To: design office
Subject: kick-off, hexapod for cervical spine testing

Our biomechanics laboratory needs a six-legged parallel robot, a hexapod, to load a pair of neck vertebrae in every direction. Surgeons want implants compared under repeatable forces. The laboratory will build one this year, for itself.

**Specimen and loading**
- One vertebra is held still and the other is moved. Bodies are 15 to 30 mm across, and the pair is up to 60 mm tall.
- 400 N along the neck, push or pull, anywhere in the travel. Loading is quasi-static.
- 40 mm of vertical travel. From mid-height: 5 degrees of bending each way, forward and sideways, and 10 degrees of twist each way.
- Force and motion are to be measured in all six freedoms.
- Specimens are damp with saline. They must be reached and filmed from the front and both sides.

**Room and supplies**
- The bay is 1.4 m square. A fixed camera frame crosses it 1.25 m above the floor.
- At most 150 kg, because our hoist moves it.
- Laboratory air at 6 bar; 24 V at 10 A from the existing control cabinet, which reads 0 to 10 V signals.

**Safety**
- A stop button within reach of the specimen.
- After a stop, a power cut or loss of air, the specimen must be unloaded without anyone's doing, and the machine must stay that way for 8 hours.
- With the specimen out and the machine stopped, the clamps must leave a finger's gap of 25 mm, to ISO 13854.

**Making and cost**
- Our own precision workshop builds it: two machinists, part-time. The router's table takes 1,200 mm square at most. There is no money for tooling that serves one machine.
- Bought parts and material: 20,000 euros.

## Design

**What 400 N at a neck asks of six legs**

I put the robot under the specimen and hold the upper vertebra still from above. Pushing, the legs also lift the platform and their own upper halves, about 17 kg by estimate. That makes 400 + 167 = 567 N. Pulling, the weight helps. The frame has a third case: a control fault in which all legs pull at once.

The foot joints lie on a radius of 385 mm and the ball joints on 100 mm, in three pairs. A leg is 645.5 mm long at mid-stroke and leans 28 degrees, so 0.47 of its force acts sideways. Feet on a 200 mm radius would save floor, but only 0.19 would act sideways, and specimens must be loaded sideways too.

A stroke of 40 mm moves the platform from 547 to 593 mm above the foot joints, or 45 mm. Bending by 5 degrees or twisting by 10 changes no leg by more than about 6 mm, of 20 available each way.

**A leg that pushes without a motor**

Six servo-electric cylinders with drives, at roughly 2,500 euros each, would take most of the budget. Pneumatic cylinders are cheap, but their seals stick at the slow speeds used here. I choose a fluidic muscle of 20 mm bore with 200 mm of active hose. It has no sliding seal and runs on the 6 bar supply.

A muscle only pulls, so a coil spring round it pushes. At 7 N/mm it is squeezed 16, 36 and 56 mm at the longest, middle and shortest leg, which gives 112, 252 and 392 N. At the top, 6 x 112 x 0.89 = 598 N against the 567 N needed. The muscle's net pull is about 545 N at mid-stroke and 45 N at the shortest leg; its limit is 1,200 N.

Spring and hose alone would buckle at an estimated 40 N. A hardened 12 mm shaft therefore runs inside the muscle in two ball bushings, and its 4 mm bore carries the air. It leaves about 1 mm of wall under the M16 threads that hold the muscle, so the sleeve and stem that carry those threads are tempered stainless steel. The head of a screw in the shaft's end travels between a washer and the air block's floor, and so sets both stops. The hose swells to 40 mm; the spring seats are bored 45.

**Joints at both ends**

The foot takes a bought DIN 808 universal joint with needle bearings. It allows 45 degrees, and the strokes use about 10.

At the top, a 40 mm steel ball lies between an aluminium jaw and a bronze cap. A socket split level would hang the leg's pull on its cap screws. I split it in a plane that contains the leg's mid-stroke axis, so the pull runs along the split and both halves share it. Two phosphor bronze liners carry the ball, at an estimated 23 MPa for 1,200 N. A 0.5 mm shim sets the play and is replaced by a thinner one as the seat wears.

**Reading force and motion**

Each leg has a 2 kN force sensor, a pressure sensor and a 200 mm position sensor. Six forces and six lengths give the platform's load and place. The slider runs from 183 to 223 mm along a profile that reads from 29 to 229. An inductive type suits this, since it needs no damping zone at the end.

**Holding the upper vertebra in the open**

A four-column portal would be stiffer but would stand in the cameras' view. I use one post and a braced beam of 55 x 55 x 3 mm steel tube. At 400 N the post turns and lowers the holder by about 0.9 mm: 400 x 442.5 x 636 / (210,000 x 273,000) x 442.5. The machine controls force, and the controller subtracts this from the measured travel. The holder also moves about as far sideways, and the plate bends; both have to be measured under known loads before the first specimen is tested.

In the fault case at mid-stroke the legs pull 6 x 545 x 0.88 = 2.9 kN. The post then sees 2,890 x 442.5 / 9,900 = 129 MPa, and S235 yields at 235. At the longest leg the pull could reach 6 x (1,200 - 112) x 0.89 = 5.8 kN, and a post of S235 would yield if the specimen held: 5,800 x 442.5 / 9,900 = 259 MPa. The tubes are therefore S355, which yields at 355, and so is the sole plate. If the sole tips about the post's inner wall and only its two outer screws hold, they pull 5,800 x 415 / 99.5 = 24.2 kN, 44.5 mm outside the post. A sole of 8 mm would see 24,200 x 44.5 / 1,579 = 682 MPa. It is 15 mm thick and sees 24,200 x 44.5 / 5,550 = 194 MPa.

Each vertebra is gripped by four pointed screws that close to 13 mm. The upper holder slides 33 mm on its stem: 10 mm for taller specimens, the rest to let it ride up if the legs are vented. Its four screws should slip at 600 to 800 N. A keeper under the stem stops it from coming off. Before a pair is lifted out, the holder is slid fully up and its front screw turned 4 mm into a hole in the stem, which locks it there.

**One plate for everything**

Feet and gallows share one plate, so the test force closes within the machine. The gallows' sole reaches 541 mm from the middle, square to the plate's side, and the router allows 600. In aluminium, 1,200 x 1,200 x 20 mm weighs 78 kg. Steel of 12 mm would weigh 136 kg and break the mass limit. Valves and boards hang beneath, in 160 mm of height.

**What happens at a stop**

Plain venting would let the springs drive the platform up into the specimen. Locking the air in would keep the specimen loaded. Instead, a valve for each leg drops out and joins its muscle, through a 0.5 mm throttle, to a line held at about 2.0 bar. At 2.2 bar muscle and spring would balance at mid-stroke, which would leave 167 N of weight hanging on the specimen. To carry it, each leg must push 167 / (6 x 0.88) = 32 N there. A leg's pull changes by 545 / (6 - 2.2) = 143 N per bar, so the line is set 32 / 143 = 0.2 bar lower, and the platform creeps to that height. A pair that rests 10 mm higher would still be pulled by the springs' change alone with 6 x 7 x 8.8 x 0.88 = 325 N, so the line is set anew for each pair's own height. While the pair is gripped only below, the machine is stopped and the guard is shut, the regulator is turned until the platform floats where the upper holder will grip, and is then locked. A 2 litre reservoir makes up leaks. A key-operated vent button is for service only.

**Making one**

For a single machine, nearly everything starts from bar, plate or tube:
- Cups, holders, feet and guide parts are turned; spanner flats are milled or come with the bar.
- Jaws, caps, liners and saddles are milled; inside corners of 5.5 mm radius admit a 10 mm cutter.
- Base plate and drip tray are routed. Smaller flat plates are laser-cut, then tapped where needed.
- The gallows is sawn, mitred and welded. Small holes let the closed tubes breathe.

Left and right sockets are mirror images, but liners, shims and socket plates fit both hands.

Muscles, bushings, joints, balls, sensors and valves are bought.

**Hoses, assembly and service**

One 6 mm hose and three cables leave each leg in a slack loop and pass a gripping grommet in the plate. A board for each leg gathers its signals into one cable to the connector panel.

The plate is fitted out upside down, then turned over. Sockets are built at the bench and screwed to the disc. Pedestal, drip tray and lower holder follow; tray and holder come off again when a shim is changed, since the tray covers the disc's screws. The legs are built separately, with bar clamps to squeeze each spring. The platform hangs from the hoist while the legs are screwed to their ball studs and the feet are screwed and dowelled down. The gallows follows, and the stand legs come last. A leg is changed from above with the platform propped: hose and plugs off, the foot's cross pin out, the ball stud unscrewed.

**Check against the brief**

- 400 N push: met at mid-stroke, with 6 x 252 x 0.88 = 1,331 N, and below, to be tested at the longest leg. The margin of about 30 N there rests on estimated weights, and nothing is left for moments.
- 400 N pull: met at mid-stroke, with 2.9 kN, to be tested at the shortest leg. There the legs give 6 x 45 x 0.875 = 236 N and the weight about 167 N, which is 403 N with no margin. A softer spring, squeezed further, would add force at both ends; it has to be worked out before release.
- Travel 40 mm: met, 45 mm. Bending and twist: met, with about 6 mm of the legs' 20.
- Bodies 15 to 30 mm: met, the points close to 13 and open to 51. Height 60 mm: met in use, almost 69 mm with the holder raised 10. If the legs vent, so tall a pair meets the keeper just before they reach their stops. The pedestal must be 1 mm lower to clear it.
- Six-way measurement: met in range, 2 kN for a leg's 1.2; accuracy to be tested. At the longest leg the slider is only 6 mm inside its range.
- Access from three sides: met, with one post, 442.5 x sin 30 = 221 mm behind the line from side to side.
- Saline: to be tested. The holders are brass with stainless posts, and a rimmed tray on the disc, sealed round the pedestal, keeps drips off the legs. In polyamide it adds 0.14 kg to the platform, where aluminium would add 0.34.
- Bay: met, 1,208 of 1,400 mm over the panel's button and 1,109 of 1,250 mm high, if the plate stands square in it. The machine's front then faces a corner, and the laboratory must be asked whether that suits its cameras.
- Mass: not shown. I estimate 137 kg; guard, hoses and cables must stay within the other 150 - 137 = 13 kg, and their weight has to be worked out.
- Air: met, 6 bar. Current: met, 6 x (1.1 + 0.15 + 0.1) + 0.1 = 8.2 A of 10 with all valves at full stroke. Signals: met, all within 0 to 10 V, for those the cabinet reads. Whether it can also send the valves six, and has a safety relay, must be asked.
- Stop button: met for reach, 163 mm above the specimen's middle. The beam hides it from the front, so it must move to the beam's front wall.
- Unloading after a stop, and 8 hours' hold: to be tested, with the line set for the shortest and for the tallest pair; I estimate 5 s and ten hours. If the ten hours count from 6 bar, a loss of air leaves 10 x 3 / 4 = 7.5, since the pressure switch trips only under 5 bar; the reservoir must then be larger.
- Finger gap: met with the upper holder locked up. Unlocked, it is 25.8 mm at mid-stroke, so the stopped platform may rest at most 0.8 mm higher. Fully vented legs close it to about 3 mm, hence the key and the sliding holder. Locked 33 mm up, the holder leaves 3 + 33 = 36 mm, even then. Nothing checks yet that it is locked; a switch must.
- Guard: missed. There is none while the machine runs. A clear one that opens at the front and both sides must enclose the specimen, locked until a stopped platform has settled, with the stop button outside. While it stands open, the machine must stay stopped. Its frame, its doors and their locks have to be worked out, and so has their way into the stop circuit, since all eight poles of the safety socket are taken.
- Router's table: met, 1,200 mm. No tooling for one machine: met, as bar clamps squeeze the springs: 7 x 16 = 112 N will do at the longest leg.
- 20,000 euros: not costed. Muscles with springs, bought joints and pieces cut from stock serve it, but quotes must be gathered before release.
- One machine this year, by two part-time machinists: not shown; the hours have to be worked out.

The model below doesn't have the guard yet, and that holds up its release.

design.py (build123d, millimetres) builds the pieces and their assembly, and ends with product, the parts list, where each made piece names the folder of its shop programs. Its other words: bodies: what moves as one, the first standing still; joins: how the copies of a body hold; joints: a tree, each at 0 in the pose drawn; stops: copies that meet at the end of a range; loops: pins that close a linkage; springs: their two ends; cables: drawn only; order: each copy with the way it comes from, and how far; show: about six seconds of the product at work; carries: the load of its use; yearly: how many are made in a year; spec: the ratings, loads, sizes and flows of such a product; drives: what moves each axis; tools: tool points with their payload. Part 1 of 3:

FILE: design.py
"""Hexapod for testing the cervical spine: six legs, each a fluidic muscle inside a coil spring."""
import functools
import math

from build123d import *


# ---------------------------------------------------------------- layout
LEG_LENGTH = 645.5
STROKE = 40
BASE_RADIUS, BASE_SPREAD = 385, 10  # universal joints: circle, and half the angle within a pair
BALL_RADIUS, BALL_SPREAD = 100, 40  # ball joints likewise
PAIRS = (90, 210, 330)
JOINT_HEIGHT = 43  # universal joints over the plate
WORKING_HEIGHT = 125  # working point over the balls
SENSOR_SPLAY = 30  # the position sensors of a pair face away from each other
STAND_HEIGHT = 160  # room under the plate for valves and boards, and for the hand that changes them
PLATE_SIDE, PLATE_T, PLATE_CORNER = 1200, 20, 20  # the largest square that the router takes
PLATE_EDGE = 1  # chamfer
PLATE_TURN = 45  # a corner points backward
LIFT_PITCH = (800, 1100)  # four M12 threads for the eye bolts by which the rig is turned over and carried
DECK = STAND_HEIGHT + PLATE_T

# ---------------------------------------------------------------- threads: major diameter, pitch
M3, M4, M5, M6, M8, M10, M12 = (3, 0.5), (4, 0.7), (5, 0.8), (6, 1), (8, 1.25), (10, 1.5), (12, 1.75)
M8_FINE, M16_FINE, M20_FINE = (8, 1), (16, 1.5), (20, 1.5)
G_EIGHTH = (9.728, 0.907)  # G1/8 to ISO 228
TAP_DRILL = {M3: 2.5, M4: 3.3, M5: 4.2, M6: 5, M8: 6.8, M10: 8.5, M12: 10.2, M8_FINE: 7, M16_FINE: 14.5, G_EIGHTH: 8.8}
CLEAR = {M3: 3.4, M4: 4.5, M5: 5.5, M6: 6.6, M8: 9, M10: 11}
EDGE = 0.5  # lead-in and edge break
PIN_GRIP = 0.02  # a pin's hole is reamed this much under, which leaves an m6 pin 0.01 to 0.03 tight
PIN_SLIP = 0.03  # and the hole of the piece that it locates this much over
DOWEL_D, DOWEL_LENGTH = 4, 12  # short dowels in legs and sockets, half of each in either piece
SLIP = 0.04  # play of a pilot, taken off the shaft

# ---------------------------------------------------------------- stations along a leg, from the universal joint's centre
YOKE_LENGTH = 25
Z_LOAD_CELL = 59.5
Z_AIR_BLOCK = 109
Z_PORTS = 159
Z_LOWER_CUP = 173.5
Z_SADDLES = (189, 302)
Z_STOP = 178  # the washer that ends the longest stroke
Z_HOSE = (313, 493)  # 200 mm of active hose, 10 per cent contracted
Z_UPPER_CUP = 592.5  # its closed end
Z_PROFILE, Z_SLIDER = 117, 320

# ---------------------------------------------------------------- foot, universal joint (DIN 808), adapter, force sensor
FOOT_D = 50
FOOT_THREAD, FOOT_DOWEL_AT, FOOT_DOWEL_D, FOOT_DOWEL_DEPTH = 17.5, 16, 6, 8  # the dowel is driven in until it is flush under the plate
YOKE_D, YOKE_BORE, YOKE_BORE_DEPTH, YOKE_GAP, YOKE_PIN = 22, 12, 12, 11.2, 6
NEEDLE_PLAY, YOKE_SWING = 0.01, 45
STUB_LENGTH, CROSS_PIN_D, CROSS_PIN_AT = 11.5, 4, 6
ADAPTER_SIDE = 22
CELL_D, CELL_BODY, CELL_STUD = 44, (6.5, 41), 13
CELL_NUT = 6  # a lock nut on each stud keeps the leg's length and turn as set
CELL_THREAD = 15  # depth of the M12 holes for the force sensor's studs

# ---------------------------------------------------------------- air block, muscle and the guide inside it
HEX_AF = 30  # one spanner fits guide sleeve and muscle stem
BLOCK_D, BLOCK_NECK_D, BLOCK_NECK = 34, 22, 31
BLOCK_BODY_D, BLOCK_AF, BLOCK_TIPS = 40, 32, 33  # the air block's body: as turned, across its spanner flats, and between their blunted corners
CUP_NOTCH_D, CUP_NOTCHES = 26, ((0, 8), (0, -8))  # the block's port faces pass the cup's floor here
FLAT_ANGLES = (30, 150, 210, 330)  # the air block's spanner flats; a screw of the cup stands over each
RIM_D, BLOCK_RIM, GUIDE_RIM, RIM_SCREW_R = 49.4, 10, 12, 21  # four screws draw the rims of guide sleeve and air block onto the cup's floor
NOSE_D, NOSE_CLEAR, GUIDE_FLATS = 28, 0.2, 20  # the sleeve's nose in the block, and the length of its spanner flats
# The rod leaves 1 mm of wall under the spigots' threads, so sleeve and stem are of tempered stainless steel (600 MPa).
# Tightened to 25 N m they see 250 MPa, and they yield at 60 N m.
SPIGOT, SPIGOT_THREAD = 22, 17  # M16 x 1.5 ends, plain under the seal
AIR_BORE = 16
PORT_STUB, PORT_THREAD = 8, 10  # G1/8 stud to ISO 1179, and its port: even the 10 mm stud of EN 837 stays out of the air block's bore
SEAL_CORD, SEAL_ROOM, SEAL_RECESS = 2, 1.6, 2.6  # O-rings, and the width and depth of their recesses
RUN_OUT_D, RUN_OUT = 16.2, 6  # plain bore that takes the end of the spigot's thread
MUSCLE_THREAD = 24.5
HOSE_D, HOSE_BORE = 24, 20  # drawn unswollen; under pressure it grows to 40, which seats and spring clear
FITTING_LENGTH, FITTING_AF, FITTING_NOSE = 42, 34, 28
# Spring and hose alone would buckle under 40 N of push. A hardened hollow shaft inside the muscle keeps the leg straight and carries the air.
# It rolls in two ball bushings, so nothing rubs; the hose's crossed cords hold the leg against the twist that its ball passes on, 0.4 N m in full traction.
ROD_D, ROD_BORE, ROD_PLAY = 12, 4, 0.02
ROD_PILOT, ROD_THREAD, Z_ROD_VENT = 32, 10, 485  # the cross hole lies near the top, where the rod is bent least
BUSH_D, BUSH_LENGTH, BUSH_SPACER, BUSH_FLOAT = 21, 30, 27, 0.2  # LM12
BUSH_DRILL, BUSH_RELIEF = 20.75, 0.6  # drilled room beyond the reamed seat
SPACER_PLAY, SPACER_BORE = 0.2, 16
BACKING_BORE = 12.3  # clear of the rod in use; it takes a push from the side before the bushings are dented
WASHER_D, WASHER_BORE, WASHER_T, WASHER_PLAY = 24, 13, 2.5, 0.3  # ISO 7089 M12
STOP_D, STOP_HEAD, STOP_SLOT = 15, 4, (2.5, 2)  # the stop screw's head travels between that washer and the air block's floor
CUP_PIN_R, CUP_PIN_HOLE, CUP_PIN_DEPTH = 13, 4.2, 7  # two dowels key the stem to the upper cup, which is held against nut and ball stud

# ---------------------------------------------------------------- cups and spring
CUP_D, LOWER_CUP_LENGTH, UPPER_CUP_LENGTH = 70, 145, 105
CUP_FLOOR, CUP_BORE, CUP_MOUTH, CUP_HOLE_PLAY = 10, 50, 65, 0.2
SPRING_D, SPRING_WIRE, SPRING_COILS = 62, 5, 5
SPRING_FITTED, SPRING_FREE, Z_SPRING = 232, 268, 310.5  # 7 N/mm, 250 N at mid-stroke
SEAT_T, SEAT_PILOT_D, SEAT_PILOT, SEAT_BORE, SEAT_PLAY = 3, 51, 6, 45, 0.4

# ---------------------------------------------------------------- position sensor and its linkage
# The slider runs close to the profile's upper end, so the sensor is an inductive one: it has no waveguide, and needs no damping zone there.
PROFILE_RANGE, PROFILE_BLIND = 200, 29  # where the slider's middle is read, and the blind zone at each end
PROFILE_W, PROFILE_X, PROFILE_H, PROFILE_RAIL = 36, 39, 29, 8
SLIDER_LENGTH, SLIDER_TOP, SLIDER_SLOPE, PLUG_X, PROFILE_PLUG = 45, 85, 2.5, 56, 10
SADDLE_W, SADDLE_T, SADDLE_HEEL, SADDLE_SCREW_Y = 68, 15, 12, 26
SADDLE_THREAD, SADDLE_SINK = 8.5, 9.2
CLAMP_T = 5
LINK_X, LINK_D, LINK_THREAD, LINK_NUT = 96, 5, 12, 2.5
SWIVEL_LENGTH, ELBOW_LENGTH, SWIVEL_DEPTH = 28, 22, 7
ARM_T, ARM_ROOT_R, ARM_TIP_R, ARM_HOLE = 6, 25, 18, 20.5
NUT_T = 10

# ---------------------------------------------------------------- ball joints
BALL_D, BALL_FLAT, BALL_PLAY = 40, 18.5, 0.08
NECK_D, NECK_TOP_D, COLLAR_D, COLLAR_T, COLLAR_AF, STUD_THREAD = 11, 14, 20, 5, 17, 14
WALL_TILT, WALL_T = 25, 10  # jaw and cap meet in a plane that holds the leg's axis
OUTER_LOBE, INNER_LOBE, LOBE_R = (37, 4), (-36, -14), 11  # along that plane, and up it
THROAT_ANGLE, THROAT_APEX, THROAT_SKEW = 38, 12, 16  # the neck's opening, for any mix of strokes: tilt each way, apex, lean in the plane
# The ball runs in two bronze liners. In pull it hangs on their lips, with 10 MPa at the leg's rated force and 23 at its peak; the bronze bears 60.
LINER_D, LINER_T, LINER_TIP, LINER_PLAY = 45, 8, (22, 6), 0.04  # their back from the split, their tip's centre and radius, play in the pocket
SHIM_T, SHIM_TOP, SHIM_CLEAR = 0.5, 34, 0.4  # between jaw and cap; one that is 0.1 thinner takes 0.05 of lash out of the ball
BALL_WINDOW = 38  # jaw and cap stay clear of the ball
CAP_DOWELS = ((-36, 18), (29, 18))
JAW_DOWEL_HOLE, CAP_DOWEL_HOLE = (DOWEL_D - PIN_GRIP, 6.6), (DOWEL_D + PIN_SLIP, 6.7)  # diameter and depth
CAP_CLEAR = 0.3  # the cap is fixed to its jaw alone, and stays clear of the socket plate
SOCKET_TOP, SOCKET_SHELF, CAP_FLANGE = 42, 32, 8  # over the ball's centre
JAW_CROTCH, CAP_TIP, SEAM = 30, 29, 0.6
JAW_TRIM, CAP_TRIM = 17, 20  # below these heights only the lobe stands out beyond the plate
SOCKET_FILLET = 5.5  # inside corners
CORNER_CUT = ((9, OUTER_LOBE[0]), (CAP_TIP, 26))  # keeps the flanges under the disc
SHORT_SCREW, SLEEVE_D, SLEEVE_BORE, SLEEVE_LENGTH = (-30, 4), 8, 5.3, 20
ROOT_LINE = -26  # the jaw's screws and dowels stand in one row
ROOT_SCREWS, SOCKET_DOWELS = [(ROOT_LINE, y) for y in (-21, -5, 11)], [(ROOT_LINE, y) for y in (-36, 26)]
SOCKET_DOWEL_D, SOCKET_DOWEL_LENGTH = 5, 30  # pressed into the disc until flush with its top

# ---------------------------------------------------------------- platform and specimen holders
DISC_D, DISC_T, DISC_COUNTERBORE = 274, 12, (11, 6.5)
PILOT_D, PILOT = 25, 3  # centres disc, pedestal and holder
TRAY_T, TRAY_H, TRAY_RIM, TRAY_PLAY = 2, 8, 3, 0.5  # the drip tray's floor, height and width of rim; sealant fills the play round the pedestal
PEDESTAL_D, PEDESTAL_H, PEDESTAL_SCREW_R = 64, 28, 21  # at mid-stroke the posts' tips stay over 25 apart, a finger's gap to ISO 13854
LOWER_HOLDER_D, UPPER_HOLDER_D, HOLDER_T = 78, 98, 11
HOLDER_RECESS_D, HOLDER_RECESS = 86, 3
HUB_D, HUB_H, HUB_SCREW_DOWN = 35, 32, 6.5
POST_R, POST_D = 31, 11
POST_PIN_D, POST_PIN, POST_GRIP = 9, 8, 0.03  # ground to s6, for a 9 H7 hole
LOWER_POST, UPPER_POST, POST_HOLE_DOWN = 12, 21, 4.5
PIN_SCREW_LENGTH, PIN_SCREW_HEAD_AT, PIN_SCREW_POINT = 30, 43, 4  # turned home, the points close to 13: less than a life-size vertebra
Z_UPPER_HOLDER = DECK + 762  # its rim
# The upper holder slides on its stem. Tightened to 1 N m, its four screws hold 600 to 800 N; beyond that, or once they are slackened,
# it rides up ahead of the platform. Of its travel, 10 sets it for a taller specimen, and the rest is more than the 22.5 that vented legs lift.
HOLDER_TRAVEL, HUB_SCREW = 33, 16
# With its screws slack it hangs on a keeper under the stem's end, which bears all six legs at their rated pull, 2.9 kN.
KEEPER_D, KEEPER_T, KEEPER_ROOM, KEEPER_PILOT_D, KEEPER_SCREW, KEEPER_THREAD = 27, 3, 28, 14, 20, 16
SPECIMEN_CLEAR = 10.5  # the pointed screws hold the upper vertebra's body this far under its holder, where the keeper comes down

# ---------------------------------------------------------------- gallows
GALLOWS_TURN = 30
TUBE, TUBE_WALL, TUBE_R = 55, 3, 4
POST_AT, BEAM_TIP, GALLOWS_HEIGHT, BRACE_RUN = 442.5, -77, 929, 238
SOLE_LENGTH, SOLE_W, SOLE_T, SOLE_PITCH, SOLE_GAUGE = 195, 148, 15, 72, 100
HEAD_SIDE, HEAD_T, HEAD_PITCH, ADAPTER_HOLE = 120, 10, 96, 10
FLANGE_SIDE, FLANGE_T, FLANGE_PITCH = 80, 8, 56
VENT_D, BRACE_VENT_D = 10, 4  # lets the closed tubes breathe while they are welded; the stop button's lead leaves by the first
STEM_D = 22
STEM_SPIGOT_D, FLANGE_HOLE, STEM_ENTRY, STEM_PLAY = 16, 16.4, 14, 0.06
STEM_FLAT = 1  # at the back; the screw on it clocks the holder, and meets the flat's upper end
STEM_LOCK = 5  # depth of the hole at the front; with the specimen out, a hub screw in it locks the holder fully up
STOP_BUTTON_AT, STOP_BUTTON_HOLE = 45, 22.5  # from the beam's tip, in its far wall: a hand's breadth over the specimen; 22 mm hole to IEC 60947-5-1

# ---------------------------------------------------------------- under the plate, in the frame of a pair of legs (x outward)
STAND_D, STAND_PITCH, STAND_STUD, PAD_T = 50, 960, 12.5, 3
LANE = 67  # each leg's valves and board lie this far from the middle of its pair
GROMMET_AT, GROMMET_HOLE = 322, 22
LEADS = {"air": (6, -4.5, 0), "force": (3, 0, 5.5), "pressure": (4, 0, -5.5), "length": (4, 5, 0)}  # diameter, and place in the grommet
VALVE_AT, VALVE_T, VALVE_W, VALVE_SCREWS, EXHAUST_Y = 155, 26, 40, ((0, -22), (0, 22)), -17
BLOCKER_AT, BLOCKER_LENGTH, BLOCKER_SCREWS = 232, 36, ((-11, 10), (11, -10))
SUPPLY_AT, SUPPLY_TURN, SUPPLY_LENGTH, SUPPLY_SCREWS = 360, 258, 60, ((-24, -10), (24, -10))
MANIFOLD_AF, MANIFOLD_DUCT, MANIFOLD_INLET, MANIFOLD_SCREW_R = 60, 4, 17, 23
MANIFOLD_GAP, MANIFOLD_TWIST, MANIFOLD_THREAD = 35, 60, 8  # a second manifold hangs under the first, and gathers the holding lines
THROTTLE_D = 0.5  # in each holding line: a stopped platform comes to rest in about 5 s, under 10 mm/s
REGULATOR_AT = (55, -418)
RESERVOIR_AT, RESERVOIR_D, RESERVOIR_LENGTH, RESERVOIR_AXIS, RESERVOIR_PITCH, RESERVOIR_FOOT = (160, -550), 110, 240, 60, (130, 128), 3  # 2 litres
BOARD_AT, BOARD_SIZE, BOARD_T, BOARD_PITCH, SPACER = 480, (76, 92), 1.6, (66, 82), 8
BOARD_SOCKETS = {"force": (-30, 24), "length": (-30, 5), "pressure": (-30, -11.5), "blocking": (-30, -25), "valve": (-8, -38), "trunk": (31, 0)}
PANEL_LENGTH, PANEL_H, PANEL_FLANGE, PANEL_T, PANEL_BEND = 380, 56, 36, 3, 3
PANEL_AT, PANEL_PITCH, PANEL_HOLE, PANEL_ROW, PANEL_SCREW_IN = (-590, -225), 40, 16.3, 32, 20
PANEL_SCREWS = (-140, -20, 140)
PANEL_ORDER, AIR_INLET, STOP_SOCKET, VENT_BUTTON = (3, 2, 1, 0, 6, 5), 4, 7, 8  # which hole takes what; first the legs' sockets
TRUNK_D, HOLDER_DROP, HOLDER_BACK = 6, 60, 130  # the long cables hang in holders, the last one behind the panel
TRUNK_WAYS = ([(30, 400), (-150, -320)], [(-125, 425), (-195, -310)], [(-395, -228)], [], [(330, -385), (100, -450)], [(418, -241), (110, -385)])
VENT_WAY, VENT_TURN, HOLDING_WAY = [(-10, -250)], 268, [(30, -275)]
STOP_LEAD_D, STOP_WAY = 5, [(470, 90), (565, -190), (350, -462), (140, -674), (15, -745)]
BLIND = 11  # depth of the small threads in the plate's underside


# ================================================================ geometry that follows from the sizes
def polar(radius, angle, z=0.0):
    return Vector(radius * math.cos(math.radians(angle)), radius * math.sin(math.radians(angle)), z)


def square(pitch_x, pitch_y=None):
    """The four corners of a centred hole pattern."""
    return [(i * pitch_x / 2, j * (pitch_y or pitch_x) / 2) for i, j in ((1, 1), (-1, 1), (-1, -1), (1, -1))]


LEGS = [(pair, side) for pair in PAIRS for side in (-1, 1)]
LEG_RUN = (polar(BASE_RADIUS, BASE_SPREAD) - polar(BALL_RADIUS, BALL_SPREAD)).length
LEAN = math.degrees(math.asin(LEG_RUN / LEG_LENGTH))
Z_BALLS = DECK + JOINT_HEIGHT + math.sqrt(LEG_LENGTH**2 - LEG_RUN**2)
Z_DISC = Z_BALLS + SOCKET_TOP
Z_LOWER_HOLDER = Z_DISC + DISC_T + PEDESTAL_H
Z_HEAD = DECK + GALLOWS_HEIGHT - TUBE - HEAD_T
Z_FLANGE = Z_HEAD - HEAD_T - FLANGE_T
Z_HUB = Z_UPPER_HOLDER + HOLDER_T + HUB_H
Z_RIMS = Z_LOWER_CUP + CUP_FLOOR + BLOCK_RIM  # where air block and guide sleeve meet
Z_SLEEVE = Z_STOP + WASHER_T
Z_ROD = Z_STOP - STROKE / 2
Z_MUSCLE = (Z_HOSE[0] - FITTING_LENGTH, Z_HOSE[1] + FITTING_LENGTH)
Z_BALL_STUD = Z_UPPER_CUP + ARM_T + NUT_T + 1
Z_LINK = Z_SLIDER + ELBOW_LENGTH - SWIVEL_DEPTH
PROFILE_LENGTH = PROFILE_RANGE + 2 * PROFILE_BLIND
FOOT_AXIS = JOINT_HEIGHT / math.cos(math.radians(LEAN)) - YOKE_LENGTH
ADAPTER_LENGTH = Z_LOAD_CELL - YOKE_LENGTH
BLOCK_LENGTH = Z_LOWER_CUP - Z_AIR_BLOCK
GUIDE_LENGTH = Z_MUSCLE[0] - Z_SLEEVE
MUSCLE_STEM_LENGTH = Z_UPPER_CUP - CUP_FLOOR - Z_MUSCLE[1]
MUSCLE_STEM_TOP = Z_BALL_STUD - Z_MUSCLE[1]
ROD_LENGTH = Z_MUSCLE[1] - SPIGOT + ROD_PILOT - Z_ROD
LINK_LENGTH = Z_UPPER_CUP - SWIVEL_LENGTH + SWIVEL_DEPTH - Z_LINK
LOWER_MOUTH = Z_LOWER_CUP + LOWER_CUP_LENGTH - Z_SPRING + SEAT_T
UPPER_MOUTH = Z_SPRING + SPRING_FITTED + SEAT_T - Z_UPPER_CUP + UPPER_CUP_LENGTH
NECK_LENGTH = LEG_LENGTH - BALL_FLAT - Z_BALL_STUD
STEM_LENGTH = Z_FLANGE - Z_HUB + STEM_ENTRY
JAW_BACK = BALL_RADIUS * math.sin(math.radians(60 - BALL_SPREAD)) - SEAM / 2

BASE_JOINTS = [polar(BASE_RADIUS, pair + side * BASE_SPREAD, DECK + JOINT_HEIGHT) for pair, side in LEGS]
BALLS = [polar(BALL_RADIUS, pair + side * BALL_SPREAD, Z_BALLS) for pair, side in LEGS]
HEADINGS = [math.degrees(math.atan2((a - b).Y, (a - b).X)) for a, b in zip(BASE_JOINTS, BALLS)]
STANCES = [Pos(a) * Rot(Z=heading) * Rot(Y=-LEAN) for a, heading in zip(BASE_JOINTS, HEADINGS)]  # z up the leg, x outward
LEG_FRAMES = [stance * Rot(Z=side * SENSOR_SPLAY) for stance, (_, side) in zip(STANCES, LEGS)]  # x toward the position sensor
SOCKETS = [Pos(ball) * Rot(Z=pair - side * 30) for ball, (pair, side) in zip(BALLS, LEGS)]  # z up, x toward the cap
WALL = Plane((0, 0, 0), x_dir=(0, 1, 0), z_dir=(math.cos(math.radians(WALL_TILT)), 0, math.sin(math.radians(WALL_TILT))))  # where jaw and cap meet
SOLE = Pos(Z=-FOOT_AXIS) * Rot(Y=LEAN)  # a foot's underside, in the foot's own frame
FOOTPRINTS = [stance * Pos(Z=-YOKE_LENGTH) * SOLE for stance in STANCES]
GALLOWS = Rot(Z=GALLOWS_TURN)
PLATE = Pos(Z=STAND_HEIGHT) * Rot(Z=PLATE_TURN)
LANES = [Pos(Z=STAND_HEIGHT) * Rot(Z=pair) * Pos(Y=side * LANE) for pair, side in LEGS]
VALVES = [lane * Pos(VALVE_AT, 0, -VALVE_T / 2) * Rot(X=90 - 90 * side) for lane, (_, side) in zip(LANES, LEGS)]
BLOCKERS = [valve * Pos(X=BLOCKER_AT - VALVE_AT) for valve in VALVES]
SUPPLY = Rot(Z=SUPPLY_TURN) * Pos(SUPPLY_AT, 0, STAND_HEIGHT - VALVE_T / 2)
BOARDS = [lane * Pos(BOARD_AT, 0, -SPACER) * Rot(X=180) for lane in LANES]
MANIFOLD = Pos(Z=STAND_HEIGHT - VALVE_T) * Rot(Z=PAIRS[0])
VENT_MANIFOLD = MANIFOLD * Pos(Z=-MANIFOLD_GAP - VALVE_T) * Rot(Z=MANIFOLD_TWIST)
REGULATOR = Pos(*REGULATOR_AT, STAND_HEIGHT - VALVE_T / 2) * Rot(Z=180)
RESERVOIR = Pos(*RESERVOIR_AT, STAND_HEIGHT) * Rot(Z=PLATE_TURN) * Rot(X=180)
STOP_BUTTON = GALLOWS * Pos(BEAM_TIP + STOP_BUTTON_AT, TUBE / 2, DECK + GALLOWS_HEIGHT - TUBE / 2) * Rot(X=-90)
POST_FOOT = GALLOWS * Pos(POST_AT, 0, STAND_HEIGHT)  # where the stop button's lead comes out under the plate
OUTLETS = [pair - PAIRS[0] + side * 30 for pair, side in LEGS]
PANEL = PLATE * Pos(*PANEL_AT) * Rot(Z=-90)  # its face looks along -y
PANEL_HOLES = [(k - 4) * PANEL_PITCH for k in range(9)]
SOLE_HOLES = [(i * SOLE_PITCH, j * SOLE_GAUGE / 2) for i in (-1, 0, 1) for j in (-1, 1)]
CLAMP_SCREWS = [OUTER_LOBE, INNER_LOBE, SHORT_SCREW]
WALL_ENDS = (INNER_LOBE[0] - LOBE_R, OUTER_LOBE[0] + LOBE_R)
WALL_DROP = LOBE_R - INNER_LOBE[1]
HANDS = [side for _, side in LEGS]  # +1: a left-hand socket, whose +y is outward
QUARTERS = (0, 90, 180, 270)
PEDESTAL_SCREWS = [tuple(polar(PEDESTAL_SCREW_R, a + 45))[:2] for a in QUARTERS]
POSTS = [tuple(polar(POST_R, a))[:2] for a in QUARTERS]
MANIFOLD_SCREWS = [(MANIFOLD_SCREW_R, 0), (-MANIFOLD_SCREW_R, 0)]
MANIFOLD_STUDS = [tuple(polar(MANIFOLD_SCREW_R, MANIFOLD_TWIST + a))[:2] for a in (0, 180)]
RIM_SCREWS = [tuple(polar(RIM_SCREW_R, a))[:2] for a in FLAT_ANGLES]
CUP_PINS = [(CUP_PIN_R, 0), (-CUP_PIN_R, 0)]
UP = (Align.CENTER, Align.CENTER, Align.MIN)
DOWN = (Align.CENTER, Align.CENTER, Align.MAX)
FLIP = Rot(X=180)


def spot(place, x=0.0, y=0.0, z=0.0):
    """A point of a frame, in the frame that holds it."""
    return (place * Pos(x, y, z)).position


def plan(places, within=Location()):
    """Where frames lie in plan, seen from another frame."""
    return [tuple((within.inverse() * place).position)[:2] for place in places]


def to_panel(hole):
    """The end of a cable's way: its last holder, and its hole in the panel."""
    return [spot(PANEL, PANEL_HOLES[hole], back) for back in (HOLDER_BACK, 0)]


def holder_frames(*points):
    """The holders on a cable's way, at all points but its ends; x runs along the cable and z down."""
    points = [Vector(*tuple(p)[:2], STAND_HEIGHT) for p in points]
    return [Location(Plane(p, x_dir=(p - before).normalized() + (after - p).normalized(), z_dir=(0, 0, -1))) for before, p, after in zip(points, points[1:], points[2:])]


TRUNK_HOLDERS = [holder_frames(board.position, *ways, *to_panel(hole)) for board, ways, hole in zip(BOARDS, TRUNK_WAYS, PANEL_ORDER)]
VENT_HOLDERS = holder_frames(MANIFOLD.position, *VENT_WAY, *to_panel(VENT_BUTTON))
HOLDING_HOLDERS = holder_frames(REGULATOR_AT, *HOLDING_WAY, MANIFOLD.position)
STOP_HOLDERS = holder_frames(POST_FOOT.position, *STOP_WAY, to_panel(STOP_SOCKET)[1])
HOLDERS = [*sum(TRUNK_HOLDERS, []), *VENT_HOLDERS, *HOLDING_HOLDERS, *STOP_HOLDERS]
PLATE_HOLES = {
    "foot screw": plan(FOOTPRINTS, PLATE),
    "foot dowel": plan([f * Pos(X=FOOT_DOWEL_AT) for f in FOOTPRINTS], PLATE),
    "gallows": plan([GALLOWS * Pos(POST_AT + x, y) for x, y in SOLE_HOLES], PLATE),
    "grommet": plan([lane * Pos(X=GROMMET_AT) for lane in LANES], PLATE),
    "stand": square(STAND_PITCH),
    "lift": square(*LIFT_PITCH),
    "stop lead": plan([POST_FOOT], PLATE),
    "reservoir": plan([RESERVOIR * Pos(*p) for p in square(*RESERVOIR_PITCH)], PLATE),
    "valve": plan([v * Pos(*p) for frames, screws in ((VALVES, VALVE_SCREWS), ([*BLOCKERS, REGULATOR], BLOCKER_SCREWS), ([SUPPLY], SUPPLY_SCREWS), ([MANIFOLD], MANIFOLD_SCREWS)) for v in frames for p in screws], PLATE),
    "panel": plan([PANEL * Pos(x, PANEL_SCREW_IN) for x in PANEL_SCREWS], PLATE),
    "holder": plan(HOLDERS, PLATE),
    "M3": plan([b * Pos(*p) for b in BOARDS for p in square(*BOARD_PITCH)], PLATE),
}
PLATE_THREADS = (("stand", M8, STAND_STUD + 1), ("valve", M4, BLIND), ("reservoir", M4, BLIND), ("panel", M4, BLIND), ("holder", M4, BLIND), ("M3", M3, SPACER))
DISC_SCREWS = plan([s * Pos(x, hand * y) for s, hand in zip(SOCKETS, HANDS) for x, y in ROOT_SCREWS])
DISC_DOWELS = plan([s * Pos(x, hand * y) for s, hand in zip(SOCKETS, HANDS) for x, y in SOCKET_DOWELS])


# ================================================================ features that many pieces share
def half_section(outline):
    """The sketch of a turned shape from its (radius, z) outline, closed along the axis."""
    ends = [(0, z) for r, z in (outline[-1], outline[0]) if r]
    with BuildSketch(Plane.XZ) as section:
        with BuildLine():
            Polyline(*outline, *ends, close=True)
        make_face()
    return section.sketch


def drill_point(d):
    return d / 2 / math.tan(math.radians(59))


def tap_drill_depth(thread, depth):
    return round(depth + 2 * thread[1] + 0.5, 1)


@functools.cache
def drilled(d, depth, lead_in=0.0):
    """A blind hole that goes down from z = 0 and ends in the drill's point."""
    mouth = [(d / 2 + lead_in, 0), (d / 2, -lead_in)] if lead_in else [(d / 2, 0)]
    with BuildPart() as hole:
        revolve(half_section([*mouth, (d / 2, -depth), (0, -depth - drill_point(d))]), Axis.Z)
    return hole.part


@functools.cache
def tapped(thread, depth):
    """A blind tapped hole that goes down from z = 0."""
    core, bottom = TAP_DRILL[thread], tap_drill_depth(thread, depth)
    with BuildPart() as hole:
        revolve(half_section([(thread[0] / 2, 0), (thread[0] / 2, -depth), (core / 2, -depth), (core / 2, -bottom), (0, -bottom - drill_point(core))]), Axis.Z)
    return hole.part


def stud(thread, root, tip, relief=2.5):
    """Outline of a threaded stud from its shoulder to its tip, with a relief and a lead chamfer."""
    d, pitch = thread
    way, core = math.copysign(1, tip - root), round(d / 2 - 0.7 * pitch, 1)
    lead = d / 2 - core
    return [(core, root), (core, root + way * relief), (d / 2, root + way * (relief + lead)), (d / 2, tip - way * lead), (core, tip)]


def spigot(d, root, tip, lead=EDGE):
    """Outline of a plain spigot from its shoulder to its chamfered tip."""
    return [(d / 2, root), (d / 2, tip - math.copysign(lead, tip - root)), (d / 2 - lead, tip)]


def collar(d, z0, z1, edge=EDGE):
    """Outline of a round between two faces, both edges broken."""
    return [(d / 2 - edge, z0), (d / 2, z0 + edge), (d / 2, z1 - edge), (d / 2 - edge, z1)]


def hex_collar(af, z0, z1):
    """Outline of a length of hexagon bar, its corners chamfered at both faces."""
    return collar(af * 1.2, z0, z1, edge=af * 0.1 + 0.3)


def hexagon(af, z):
    with BuildSketch(Plane.XY.offset(z)) as section:
        RegularPolygon(af / 2, 6, major_radius=False)
    return section.sketch


def facing(angle, radius, z=0.0):
    """A frame on a round's side whose z points outward."""
    return Rot(Z=angle) * Pos(radius, 0, z) * Rot(Y=90)


# ================================================================ base
def make_base_plate():
    with BuildPart() as plate:
        with BuildSketch():
            RectangleRounded(PLATE_SIDE, PLATE_SIDE, PLATE_CORNER)
        extrude(amount=PLATE_T)
        chamfer(plate.edges().group_by(Axis.Z)[-1], PLATE_EDGE)
        for name, d in (("gallows", M10[0]), ("lift", M12[0]), ("grommet", GROMMET_HOLE), ("stop lead", VENT_D)):
            with Locations(*PLATE_HOLES[name]):
                Hole(d / 2)
        for name, d, sink in (("foot screw", CLEAR[M10], 2.24 * M10[0]), ("foot dowel", FOOT_DOWEL_D + PIN_SLIP, FOOT_DOWEL_D + 2 * EDGE)):
            with Locations(*[Pos(*p) * FLIP for p in PLATE_HOLES[name]]):
                CounterSinkHole(d / 2, sink / 2, PLATE_T, 90)
        for name, thread, depth in PLATE_THREADS:
            with Locations(*[Pos(*p) * FLIP for p in PLATE_HOLES[name]]):
                add(tapped(thread, depth), mode=Mode.SUBTRACT)
    return plate.part


STAND_LENGTH = STAND_HEIGHT - PAD_T
STAND_OUTLINE = [*collar(STAND_D, 0, STAND_LENGTH, 1), *stud(M8, STAND_LENGTH, STAND_LENGTH + STAND_STUD)]


def make_stand_leg():
    with BuildPart() as leg:
        revolve(half_section(STAND_OUTLINE), Axis.Z)
    return leg.part


FOOT_BLANK = 40
FOOT_OUTLINE = [*collar(FOOT_D, -FOOT_BLANK, 0), *spigot(YOKE_BORE - SLIP, 0, STUB_LENGTH)]


def make_foot():
    """A round that leans with its leg, cut level underneath. The stub fits the 12 H7 bore of a DIN 808 joint."""
    with BuildPart() as foot:
        revolve(half_section(FOOT_OUTLINE), Axis.Z)
        split(bisect_by=Plane(SOLE), keep=Keep.TOP)
        with Locations(facing(0, 0, CROSS_PIN_AT)):
            Cylinder((CROSS_PIN_D - PIN_GRIP) / 2, FOOT_D, mode=Mode.SUBTRACT)
        with Locations(SOLE * FLIP):
            add(tapped(M10, FOOT_THREAD), mode=Mode.SUBTRACT)
        with Locations(SOLE * Pos(X=FOOT_DOWEL_AT) * FLIP):
            add(drilled(FOOT_DOWEL_D - PIN_GRIP, FOOT_DOWEL_DEPTH + 1, EDGE), mode=Mode.SUBTRACT)
    return foot.part


# ================================================================ leg
ADAPTER_OUTLINE = [*spigot(YOKE_BORE - SLIP, 0, -STUB_LENGTH)[::-1], *collar(ADAPTER_SIDE * 1.45, 0, ADAPTER_LENGTH, 1.5)]


def make_joint_adapter():
    with BuildPart() as adapter:
        revolve(half_section(ADAPTER_OUTLINE), Axis.Z)
        Box(ADAPTER_SIDE, ADAPTER_SIDE, LEG_LENGTH, mode=Mode.INTERSECT)
        with Locations((0, 0, ADAPTER_LENGTH)):
            add(tapped(M12, CELL_THREAD), mode=Mode.SUBTRACT)
        with Locations(facing(90, 0, -CROSS_PIN_AT)):
            Cylinder((CROSS_PIN_D - PIN_GRIP) / 2, ADAPTER_SIDE, mode=Mode.SUBTRACT)
    return adapter.part


BLOCK_TOP = Z_RIMS - Z_AIR_BLOCK
BLOCK_PORTS = Z_PORTS - Z_AIR_BLOCK
BLOCK_BORE_DEPTH = Z_RIMS - Z_ROD + STOP_HEAD + STROKE / 2  # its floor ends the shortest stroke
PORT_FACE = AIR_BORE / 2 + PORT_THREAD
BLOCK_OUTLINE = [*spigot(BLOCK_NECK_D, BLOCK_NECK, 0)[::-1], *spigot(BLOCK_BODY_D, BLOCK_LENGTH, BLOCK_NECK, 1)[::-1],
                 (BLOCK_D / 2, BLOCK_LENGTH), (BLOCK_D / 2, BLOCK_TOP - BLOCK_RIM), *collar(RIM_D, BLOCK_TOP - BLOCK_RIM, BLOCK_TOP)]
BLOCK_STEPS = ((NOSE_D + 2 * SEAL_ROOM, SEAL_RECESS), (NOSE_D, Z_RIMS - Z_SLEEVE + NOSE_CLEAR), (WASHER_D + WASHER_PLAY, Z_RIMS - Z_STOP + NOSE_CLEAR))  # diameter and depth
BLOCK_ROOM = [(BLOCK_STEPS[0][0] / 2 + 0.3, BLOCK_TOP), *[(d / 2, BLOCK_TOP - z) for (d, depth), above in zip(BLOCK_STEPS, (0.3, *[z for _, z in BLOCK_STEPS])) for z in (above, depth)]]


def block_section():
    """A hexagon whose two port faces stand further out than its spanner flats."""
    with BuildSketch() as section:
        Rectangle(BLOCK_TIPS, 2 * PORT_FACE)
        for turn in FLAT_ANGLES[:2]:
            Rectangle(BLOCK_AF, 2 * BLOCK_BODY_D, rotation=turn, mode=Mode.INTERSECT)
    return section.sketch


def make_air_block():
    """Joins force sensor, cup and guide sleeve. Its two G1/8 ports take the hose and the pressure sensor; its rim lies inside the cup."""
    with BuildPart() as block:
        revolve(half_section(BLOCK_OUTLINE), Axis.Z)
        with BuildSketch():
            Circle(BLOCK_BODY_D)
            add(block_section(), mode=Mode.SUBTRACT)
        extrude(amount=BLOCK_LENGTH, mode=Mode.SUBTRACT)
        with Locations(FLIP):
            add(tapped(M12, CELL_THREAD), mode=Mode.SUBTRACT)
        revolve(half_section(BLOCK_ROOM), Axis.Z, mode=Mode.SUBTRACT)
        with Locations((0, 0, BLOCK_TOP)):
            Cylinder(AIR_BORE / 2, BLOCK_BORE_DEPTH, align=DOWN, mode=Mode.SUBTRACT)
        with Locations(facing(90, 0, BLOCK_PORTS)):
            Cylinder(G_EIGHTH[0] / 2, 2 * PORT_FACE, mode=Mode.SUBTRACT)
        with Locations(*RIM_SCREWS):
            Hole(CLEAR[M4] / 2)
    return block.part


def cup_inside(length, mouth):
    """Outline of a cup's room, from its floor to its rim; the step carries the spring's seat."""
    return [(CUP_BORE / 2, CUP_FLOOR), (CUP_BORE / 2, length - mouth), (CUP_MOUTH / 2, length - mouth), (CUP_MOUTH / 2, length - EDGE), (CUP_MOUTH / 2 + EDGE, length)]


def make_lower_cup():
    with BuildPart() as cup:
        revolve(half_section(collar(CUP_D, 0, LOWER_CUP_LENGTH)), Axis.Z)
        revolve(half_section(cup_inside(LOWER_CUP_LENGTH, LOWER_MOUTH)), Axis.Z, mode=Mode.SUBTRACT)
        Hole((BLOCK_D + CUP_HOLE_PLAY) / 2)
        with Locations(*CUP_NOTCHES):
            Hole(CUP_NOTCH_D / 2)
        with Locations(*RIM_SCREWS):
            Hole(CLEAR[M4] / 2)
        with Locations(*[facing(0, CUP_D / 2, z - Z_LOWER_CUP) for z in Z_SADDLES]):
            Cylinder(M4[0] / 2, CUP_D / 4, align=DOWN, mode=Mode.SUBTRACT)
    return cup.part


def make_upper_cup():
    with BuildPart() as cup:
        revolve(half_section(collar(CUP_D, 0, UPPER_CUP_LENGTH)), Axis.Z)
        revolve(half_section(cup_inside(UPPER_CUP_LENGTH, UPPER_MOUTH)), Axis.Z, mode=Mode.SUBTRACT)
        Hole((M20_FINE[0] + CUP_HOLE_PLAY) / 2)
        with Locations(*CUP_PINS):
            Hole(CUP_PIN_HOLE / 2)
    return cup.part


SEAT_OUTLINE = [*spigot(CUP_MOUTH - SEAT_PLAY, SEAT_T, 0)[::-1], *spigot(SEAT_PILOT_D, SEAT_T, SEAT_T + SEAT_PILOT, 1)]


def make_spring_seat():
    with BuildPart() as seat:
        revolve(half_section(SEAT_OUTLINE), Axis.Z)
        Hole(SEAT_BORE / 2)
    return seat.part


def make_spring():
    with BuildPart() as spring:
        Cylinder(SPRING_D / 2, SPRING_FITTED, align=UP)
        Hole(SPRING_D / 2 - SPRING_WIRE)
    return spring.part


GUIDE_TOP = GUIDE_LENGTH + SPIGOT
NOSE_LENGTH = Z_RIMS - Z_SLEEVE
BUSH_SEAT = 2 * BUSH_LENGTH + BUSH_SPACER + BUSH_FLOAT
GUIDE_OUTLINE = [*spigot(NOSE_D - SLIP, NOSE_LENGTH, 0)[::-1], *collar(RIM_D, NOSE_LENGTH, NOSE_LENGTH + GUIDE_RIM), *spigot(BLOCK_D, NOSE_LENGTH + GUIDE_RIM, GUIDE_LENGTH),
                 *spigot(M16_FINE[0], GUIDE_LENGTH, GUIDE_TOP, 0.8)]


def make_guide_sleeve():
    """Carries the muscle's lower end and the guide rod's two ball bushings"""
    with BuildPart() as sleeve:
        revolve(half_section(GUIDE_OUTLINE), Axis.Z)
        with Locations(*[(0, side * (HEX_AF + BLOCK_D) / 2, GUIDE_LENGTH) for side in (1, -1)]):
            Box(BLOCK_D, BLOCK_D, GUIDE_FLATS, align=DOWN, mode=Mode.SUBTRACT)  # spanner flats
        Hole(BACKING_BORE / 2)
        with Locations(FLIP):
            CounterSinkHole(BUSH_D / 2, BUSH_D / 2 + EDGE, BUSH_SEAT, 90)
        Cylinder(BUSH_DRILL / 2, BUSH_SEAT + BUSH_RELIEF, align=UP, mode=Mode.SUBTRACT)
        with Locations(*RIM_SCREWS):
            Hole(M4[0] / 2)
    return sleeve.part


SPACER_OUTLINE = collar(BUSH_D - SPACER_PLAY, 0, BUSH_SPACER)


def make_bush_spacer():
    """Keeps the two ball bushings apart"""
    with BuildPart() as spacer:
        revolve(half_section(SPACER_OUTLINE), Axis.Z)
        Hole(SPACER_BORE / 2)
    return spacer.part


ROD_OUTLINE = [*collar(ROD_D - ROD_PLAY, 0, ROD_LENGTH), *stud(M8_FINE, ROD_LENGTH, ROD_LENGTH + ROD_THREAD, 2)]


def make_guide_rod():
    """Air passes up its bore and out of the cross hole into the muscle. A bar in that hole screws it home in the stem"""
    with BuildPart() as rod:
        revolve(half_section(ROD_OUTLINE), Axis.Z)
        Hole(ROD_BORE / 2)
        with Locations(FLIP):
            add(tapped(M8_FINE, ROD_THREAD + 2), mode=Mode.SUBTRACT)
        with Locations(facing(90, 0, Z_ROD_VENT - Z_ROD)):
            Cylinder(ROD_BORE / 2, 2 * ROD_D, mode=Mode.SUBTRACT)
    return rod.part


STOP_OUTLINE = [*collar(STOP_D, -STOP_HEAD, 0, 0.3), *stud(M8_FINE, 0, ROD_THREAD, 2)]


def make_stop_screw():
    """Hollow, in the guide rod's lower end; its slot takes the driver, and lets the air in when it stands on the block's floor"""
    with BuildPart() as screw:
        revolve(half_section(STOP_OUTLINE), Axis.Z)
        Hole(ROD_BORE / 2)
        with Locations((0, 0, -STOP_HEAD)):
            Box(2 * STOP_D, *STOP_SLOT, align=UP, mode=Mode.SUBTRACT)
    return screw.part


MUSCLE_STEM_OUTLINE = [*spigot(M16_FINE[0], 0, -SPIGOT, 0.9)[::-1], *hex_collar(HEX_AF, 0, MUSCLE_STEM_LENGTH), *spigot(M20_FINE[0], MUSCLE_STEM_LENGTH, MUSCLE_STEM_TOP, 1)]


def make_muscle_stem():
    """Shuts the muscle's upper end, and carries guide rod, cup, arm and ball stud."""
    with BuildPart() as stem:
        revolve(half_section(MUSCLE_STEM_OUTLINE), Axis.Z)
        extrude(hexagon(HEX_AF, 0), amount=LEG_LENGTH, both=True, mode=Mode.INTERSECT)
        with Locations(Pos(Z=-SPIGOT) * FLIP):
            add(tapped(M8_FINE, ROD_PILOT + ROD_THREAD + 2), mode=Mode.SUBTRACT)
            CounterSinkHole(ROD_D / 2, ROD_D / 2 + 0.3, ROD_PILOT, 90)
        with Locations(*[(x, y, MUSCLE_STEM_LENGTH) for x, y in CUP_PINS]):
            add(drilled(DOWEL_D - PIN_GRIP, CUP_PIN_DEPTH), mode=Mode.SUBTRACT)
        with Locations((0, 0, MUSCLE_STEM_TOP)):
            add(tapped(M10, STUD_THREAD + 2), mode=Mode.SUBTRACT)
    return stem.part


def make_sensor_arm():
    with BuildPart() as arm:
        with BuildSketch():
            slope = math.degrees(math.acos((ARM_ROOT_R - ARM_TIP_R) / LINK_X))
            Circle(ARM_ROOT_R)
            with Locations((LINK_X, 0)):
                Circle(ARM_TIP_R)
            tip = Vector(LINK_X, 0)
            Polygon(polar(ARM_ROOT_R, -slope), tip + polar(ARM_TIP_R, -slope), tip + polar(ARM_TIP_R, slope), polar(ARM_ROOT_R, slope), align=None)
        extrude(amount=ARM_T)
        Hole(ARM_HOLE / 2)
        with Locations((LINK_X, 0)):
            Hole(CLEAR[M5] / 2)
    return arm.part

BALL_STUD_OUTLINE = [
    *stud(M10, 0, -STUD_THREAD)[::-1], (COLLAR_D / 2 - EDGE, 0), (COLLAR_D / 2, EDGE), (COLLAR_D / 2, COLLAR_T),
    (NECK_D / 2, COLLAR_T + 5), (NECK_D / 2, NECK_LENGTH - 4), (NECK_TOP_D / 2, NECK_LENGTH - 1), (NECK_TOP_D / 2, NECK_LENGTH),
    *stud(M10, NECK_LENGTH, NECK_LENGTH + STUD_THREAD),
]


def make_ball_stud():
    with BuildPart() as ball_stud:
        revolve(half_section(BALL_STUD_OUTLINE), Axis.Z)
        Box(2 * COLLAR_D, COLLAR_AF, LEG_LENGTH, mode=Mode.INTERSECT)  # spanner flats
    return ball_stud.part


def make_sensor_saddle():
    """Sits on the lower cup, whose axis is z."""
    with BuildPart() as saddle:
        with BuildSketch():
            with Locations((SADDLE_HEEL, 0)):
                Rectangle(PROFILE_X - SADDLE_HEEL, SADDLE_W, align=(Align.MIN, Align.CENTER))
            Circle(CUP_D / 2, mode=Mode.SUBTRACT)
        extrude(amount=SADDLE_T / 2, both=True)
        with Locations(facing(0, PROFILE_X)):
            CounterSinkHole(CLEAR[M4] / 2, SADDLE_SINK / 2, PROFILE_X, 90)
            with Locations((0, SADDLE_SCREW_Y), (0, -SADDLE_SCREW_Y)):
                add(tapped(M4, SADDLE_THREAD), mode=Mode.SUBTRACT)
    return saddle.part


def make_link_rod():
    with BuildPart() as rod:
        revolve(half_section(collar(LINK_D, 0, LINK_LENGTH)), Axis.Z)
    return rod.part


# ================================================================ ball sockets, each about its ball's centre
SOCKET_PLATE_T = SOCKET_TOP - SOCKET_SHELF
CAP_TOP = SOCKET_SHELF - CAP_CLEAR
THROAT_FLARE = BALL_D * math.tan(math.radians(THROAT_ANGLE))
THROAT = ((0, THROAT_APEX), (-THROAT_FLARE, THROAT_APEX - BALL_D), (THROAT_FLARE, THROAT_APEX - BALL_D))
SOCKET_PLATE_OUTLINE = [(-JAW_BACK, WALL_ENDS[0]), (CAP_TIP, WALL_ENDS[0]), *CORNER_CUT[::-1], (-JAW_BACK, OUTER_LOBE[0])]


def on_wall(out, up):
    """(x, z) of a point so far out from the socket's split and so far up it."""
    p = WALL.from_local_coords((0, up, out))
    return p.X, p.Z


def wall_at(out, z):
    """(x, z) where a plane so far out from the split reaches the height z."""
    tilt = math.radians(WALL_TILT)
    return out / math.cos(tilt) - z * math.tan(tilt), z


def jaw_section():
    crotch = on_wall(-WALL_T, JAW_CROTCH)
    heel = (-JAW_BACK, crotch[1] - (JAW_BACK + crotch[0]) * math.tan(math.radians(WALL_TILT)))
    with BuildSketch(Plane.XZ) as section:
        Polygon((-JAW_BACK, SOCKET_SHELF), heel, crotch, on_wall(-WALL_T, -WALL_DROP - 1), on_wall(0, -WALL_DROP - 1), wall_at(0, SOCKET_SHELF), align=None)
        fillet(section.vertices().sort_by_distance(crotch)[0], SOCKET_FILLET)
    return section.sketch


def cap_section():
    armpit = wall_at(WALL_T, SOCKET_SHELF - CAP_FLANGE)
    with BuildSketch(Plane.XZ) as section:
        Polygon(wall_at(SHIM_T, CAP_TOP), on_wall(SHIM_T, -WALL_DROP - 1), on_wall(WALL_T, -WALL_DROP - 1), armpit, (CAP_TIP, armpit[1]), (CAP_TIP, CAP_TOP), align=None)
        fillet(section.vertices().sort_by_distance(armpit)[0], SOCKET_FILLET)
    return section.sketch


def wall_outline(plane=WALL, top=2 * SOCKET_SHELF):
    """A socket's wall seen square: two lobes, and the throat for the ball's neck between them."""
    outer, inner = Vector(OUTER_LOBE), Vector(INNER_LOBE)
    with BuildSketch(plane) as outline:
        Polygon((WALL_ENDS[0], inner.Y), inner, outer, (outer.X, top), (WALL_ENDS[0], top), align=None)
        SlotCenterPoint((outer + inner) / 2, outer, 2 * LOBE_R)
        fillet(outline.vertices().sort_by_distance(outer + Vector(0, LOBE_R))[0], SOCKET_FILLET)
        Polygon(*THROAT, align=None, rotation=THROAT_SKEW, mode=Mode.SUBTRACT)
    return outline.sketch


def liner_outline(plane, grown=0.0):
    """A liner and its pocket: a round, drawn out to a point opposite the throat so that it can't turn."""
    tip, tip_r, radius = Vector(0, LINER_TIP[0]), LINER_TIP[1] + grown / 2, (LINER_D + grown) / 2
    slope = math.degrees(math.acos((radius - tip_r) / tip.Y))
    with BuildSketch(plane) as outline:
        Circle(radius)
        with Locations(tip):
            Circle(tip_r)
        Polygon(polar(radius, 90 - slope), tip + polar(tip_r, 90 - slope), tip + polar(tip_r, 90 + slope), polar(radius, 90 + slope), align=None)
    return outline.sketch


LINER_PLANE = Plane(WALL.location * Rot(Z=THROAT_SKEW))


def make_socket_liner():
    """Half of a ball's seat, run in with molybdenum grease. The same piece suits jaw and cap of both hands"""
    with BuildPart() as liner:
        extrude(liner_outline(Plane.XY.offset(SHIM_T / 2), -LINER_PLAY), amount=LINER_T - SHIM_T / 2)
        with BuildSketch():
            Polygon(*THROAT, align=None)
        extrude(amount=LINER_T, mode=Mode.SUBTRACT)
        Sphere((BALL_D + BALL_PLAY) / 2, rotation=(0, 0, -90), mode=Mode.SUBTRACT)
    return liner.part


SHIM_HOLES = ((CLAMP_SCREWS, CLEAR[M5]), (CAP_DOWELS, DOWEL_D + SHIM_CLEAR))


def make_cap_shim():
    """Sets the ball's play, and is changed for a thinner one as the seat wears; turned over, it suits the other hand."""
    with BuildPart() as shim:
        extrude(wall_outline(Plane.XY, SHIM_TOP), amount=SHIM_T, dir=(0, 0, 1))
        extrude(liner_outline(Plane.XY.rotated((0, 0, THROAT_SKEW)), SHIM_CLEAR), amount=SHIM_T, both=True, mode=Mode.SUBTRACT)
        for places, d in SHIM_HOLES:
            with Locations(*places):
                Hole(d / 2)
    return shim.part


def socket_half(section, trim):
    """What jaw and cap share: a section, its wall cut to the outline, its top to the plate's, and the liner's pocket."""
    with BuildPart() as waste:
        with BuildSketch(WALL):
            Rectangle(4 * BALL_D, 2 * SOCKET_TOP)
        extrude(amount=WALL_T + 2, both=True)
        extrude(wall_outline(), amount=BALL_D, both=True, mode=Mode.SUBTRACT)
        with BuildSketch(Plane.XY.offset(trim)):
            Polygon(*SOCKET_PLATE_OUTLINE[2:], (-JAW_BACK, WALL_ENDS[1]), (CAP_TIP, WALL_ENDS[1]), align=None)
        extrude(amount=SOCKET_TOP, dir=(0, 0, 1))
    with BuildPart() as half:
        extrude(section, amount=BALL_D * 1.5, both=True)
        split(bisect_by=Plane((0, WALL_ENDS[0], 0), z_dir=(0, 1, 0)))
        split(bisect_by=Plane((0, WALL_ENDS[1], 0), z_dir=(0, -1, 0)))
        add(waste.part, mode=Mode.SUBTRACT)
        extrude(liner_outline(LINER_PLANE), amount=LINER_T, both=True, mode=Mode.SUBTRACT)
        with Locations(WALL):
            Cylinder(BALL_WINDOW / 2, 2 * (WALL_T + 2), mode=Mode.SUBTRACT)
    return half.part


@functools.cache
def make_left_jaw():
    with BuildPart() as jaw:
        add(socket_half(jaw_section(), JAW_TRIM))
        with Locations(*[WALL.location * Pos(*p) for p in CLAMP_SCREWS]):
            Cylinder(M5[0] / 2, WALL_T, align=DOWN, mode=Mode.SUBTRACT)
        with Locations(*[WALL.location * Pos(*p) for p in CAP_DOWELS]):
            add(drilled(*JAW_DOWEL_HOLE, EDGE), mode=Mode.SUBTRACT)
        with Locations(*[(x, y, SOCKET_SHELF) for x, y in ROOT_SCREWS]):
            Cylinder(M6[0] / 2, SOCKET_SHELF - 12, align=DOWN, mode=Mode.SUBTRACT)
        with Locations(*[(x, y, SOCKET_SHELF) for x, y in SOCKET_DOWELS]):
            CounterSinkHole((SOCKET_DOWEL_D + PIN_SLIP) / 2, SOCKET_DOWEL_D / 2 + EDGE, SOCKET_SHELF - 12, 90)
    return jaw.part


@functools.cache
def make_left_cap():
    with BuildPart() as cap:
        add(socket_half(cap_section(), CAP_TRIM))
        with Locations(*[WALL.location * Pos(*p) for p in CLAMP_SCREWS]):
            Cylinder(CLEAR[M5] / 2, WALL_T, align=UP, mode=Mode.SUBTRACT)
        with Locations(*[WALL.location * Pos(*p, SHIM_T) * FLIP for p in CAP_DOWELS]):
            add(drilled(*CAP_DOWEL_HOLE, EDGE), mode=Mode.SUBTRACT)
    return cap.part


def make_right_jaw():
    with BuildPart() as jaw:
        add(make_left_jaw())
        mirror(about=Plane.XZ, mode=Mode.REPLACE)
    return jaw.part


def make_right_cap():
    with BuildPart() as cap:
        add(make_left_cap())
        mirror(about=Plane.XZ, mode=Mode.REPLACE)
    return cap.part


def make_socket_plate():
    """Lies between a socket and the disc; turned over, it suits the other hand."""
    with BuildPart() as plate:
        with BuildSketch():
            Polygon(*SOCKET_PLATE_OUTLINE, align=None)
        extrude(amount=SOCKET_PLATE_T)
        with Locations(*ROOT_SCREWS):
            Hole(CLEAR[M6] / 2)
        with Locations(*SOCKET_DOWELS):
            Hole(CLEAR[M5] / 2)
    return plate.part


SLEEVE_OUTLINE = collar(SLEEVE_D, 0, SLEEVE_LENGTH, 0.3)


def make_screw_sleeve():
    """Lengthens the screws in a socket's lobes, so that they keep their tension."""
    with BuildPart() as sleeve:
        revolve(half_section(SLEEVE_OUTLINE), Axis.Z)
        Hole(SLEEVE_BORE / 2)
    return sleeve.part


# ================================================================ platform and holders
def make_platform_disc():
    with BuildPart() as disc:
        revolve(half_section(collar(DISC_D, 0, DISC_T)), Axis.Z)
        Hole(PILOT_D / 2)
        with Locations(*[(x, y, DISC_T) for x, y in DISC_SCREWS]):
            CounterBoreHole(CLEAR[M6] / 2, DISC_COUNTERBORE[0] / 2, DISC_COUNTERBORE[1])
        with Locations(*[(x, y, DISC_T) for x, y in DISC_DOWELS]):
            CounterSinkHole((SOCKET_DOWEL_D - PIN_GRIP) / 2, SOCKET_DOWEL_D / 2 + EDGE, DISC_T, 90)
        with Locations(*PEDESTAL_SCREWS):
            Hole(CLEAR[M6] / 2)
    return disc.part


PEDESTAL_OUTLINE = [*spigot(PILOT_D - SLIP, 0, -PILOT)[::-1], *collar(PEDESTAL_D, 0, PEDESTAL_H), *spigot(PILOT_D - SLIP, PEDESTAL_H, PEDESTAL_H + PILOT)]


def make_pedestal():
    with BuildPart() as pedestal:
        revolve(half_section(PEDESTAL_OUTLINE), Axis.Z)
        with Locations(*PEDESTAL_SCREWS):
            Hole(CLEAR[M6] / 2)
    return pedestal.part


def make_drip_tray():
    """Lies on the disc, over its screws, and keeps saline off the legs"""
    with BuildPart() as tray:
        revolve(half_section(collar(DISC_D, 0, TRAY_H)), Axis.Z)
        with Locations((0, 0, TRAY_T)):
            Cylinder(DISC_D / 2 - TRAY_RIM, TRAY_H, align=UP, mode=Mode.SUBTRACT)
        Hole((PEDESTAL_D + TRAY_PLAY) / 2)
    return tray.part


LOWER_HOLDER_OUTLINE = collar(LOWER_HOLDER_D, 0, HOLDER_T, 1)


def make_lower_holder():
    with BuildPart() as holder:
        revolve(half_section(LOWER_HOLDER_OUTLINE), Axis.Z)
        Cylinder(PILOT_D / 2, PILOT + EDGE, align=UP, mode=Mode.SUBTRACT)
        with Locations(*PEDESTAL_SCREWS):
            Hole(M6[0] / 2)
        with Locations(*POSTS):
            Hole(POST_PIN_D / 2)
    return holder.part


UPPER_HOLDER_OUTLINE = [*collar(UPPER_HOLDER_D, 0, HOLDER_T, 1), *spigot(HUB_D, HOLDER_T, HOLDER_T + HUB_H, 1)]
KEEPER_LEDGE = HOLDER_T + HUB_H - STEM_ENTRY


def make_upper_holder():
    with BuildPart() as holder:
        revolve(half_section(UPPER_HOLDER_OUTLINE), Axis.Z)
        Cylinder(HOLDER_RECESS_D / 2, HOLDER_RECESS, align=UP, mode=Mode.SUBTRACT)
        Cylinder(KEEPER_ROOM / 2, KEEPER_LEDGE, align=UP, mode=Mode.SUBTRACT)
        with Locations((0, 0, HOLDER_T + HUB_H)):
            CounterSinkHole(STEM_D / 2, STEM_D / 2 + EDGE, HOLDER_T + HUB_H, 90)
        with Locations(*[facing(a, HUB_D / 2, HOLDER_T + HUB_H - HUB_SCREW_DOWN) for a in QUARTERS]):
            Cylinder(M5[0] / 2, HUB_D / 2, align=DOWN, mode=Mode.SUBTRACT)
        with Locations(*POSTS):
            Hole(POST_PIN_D / 2)
    return holder.part
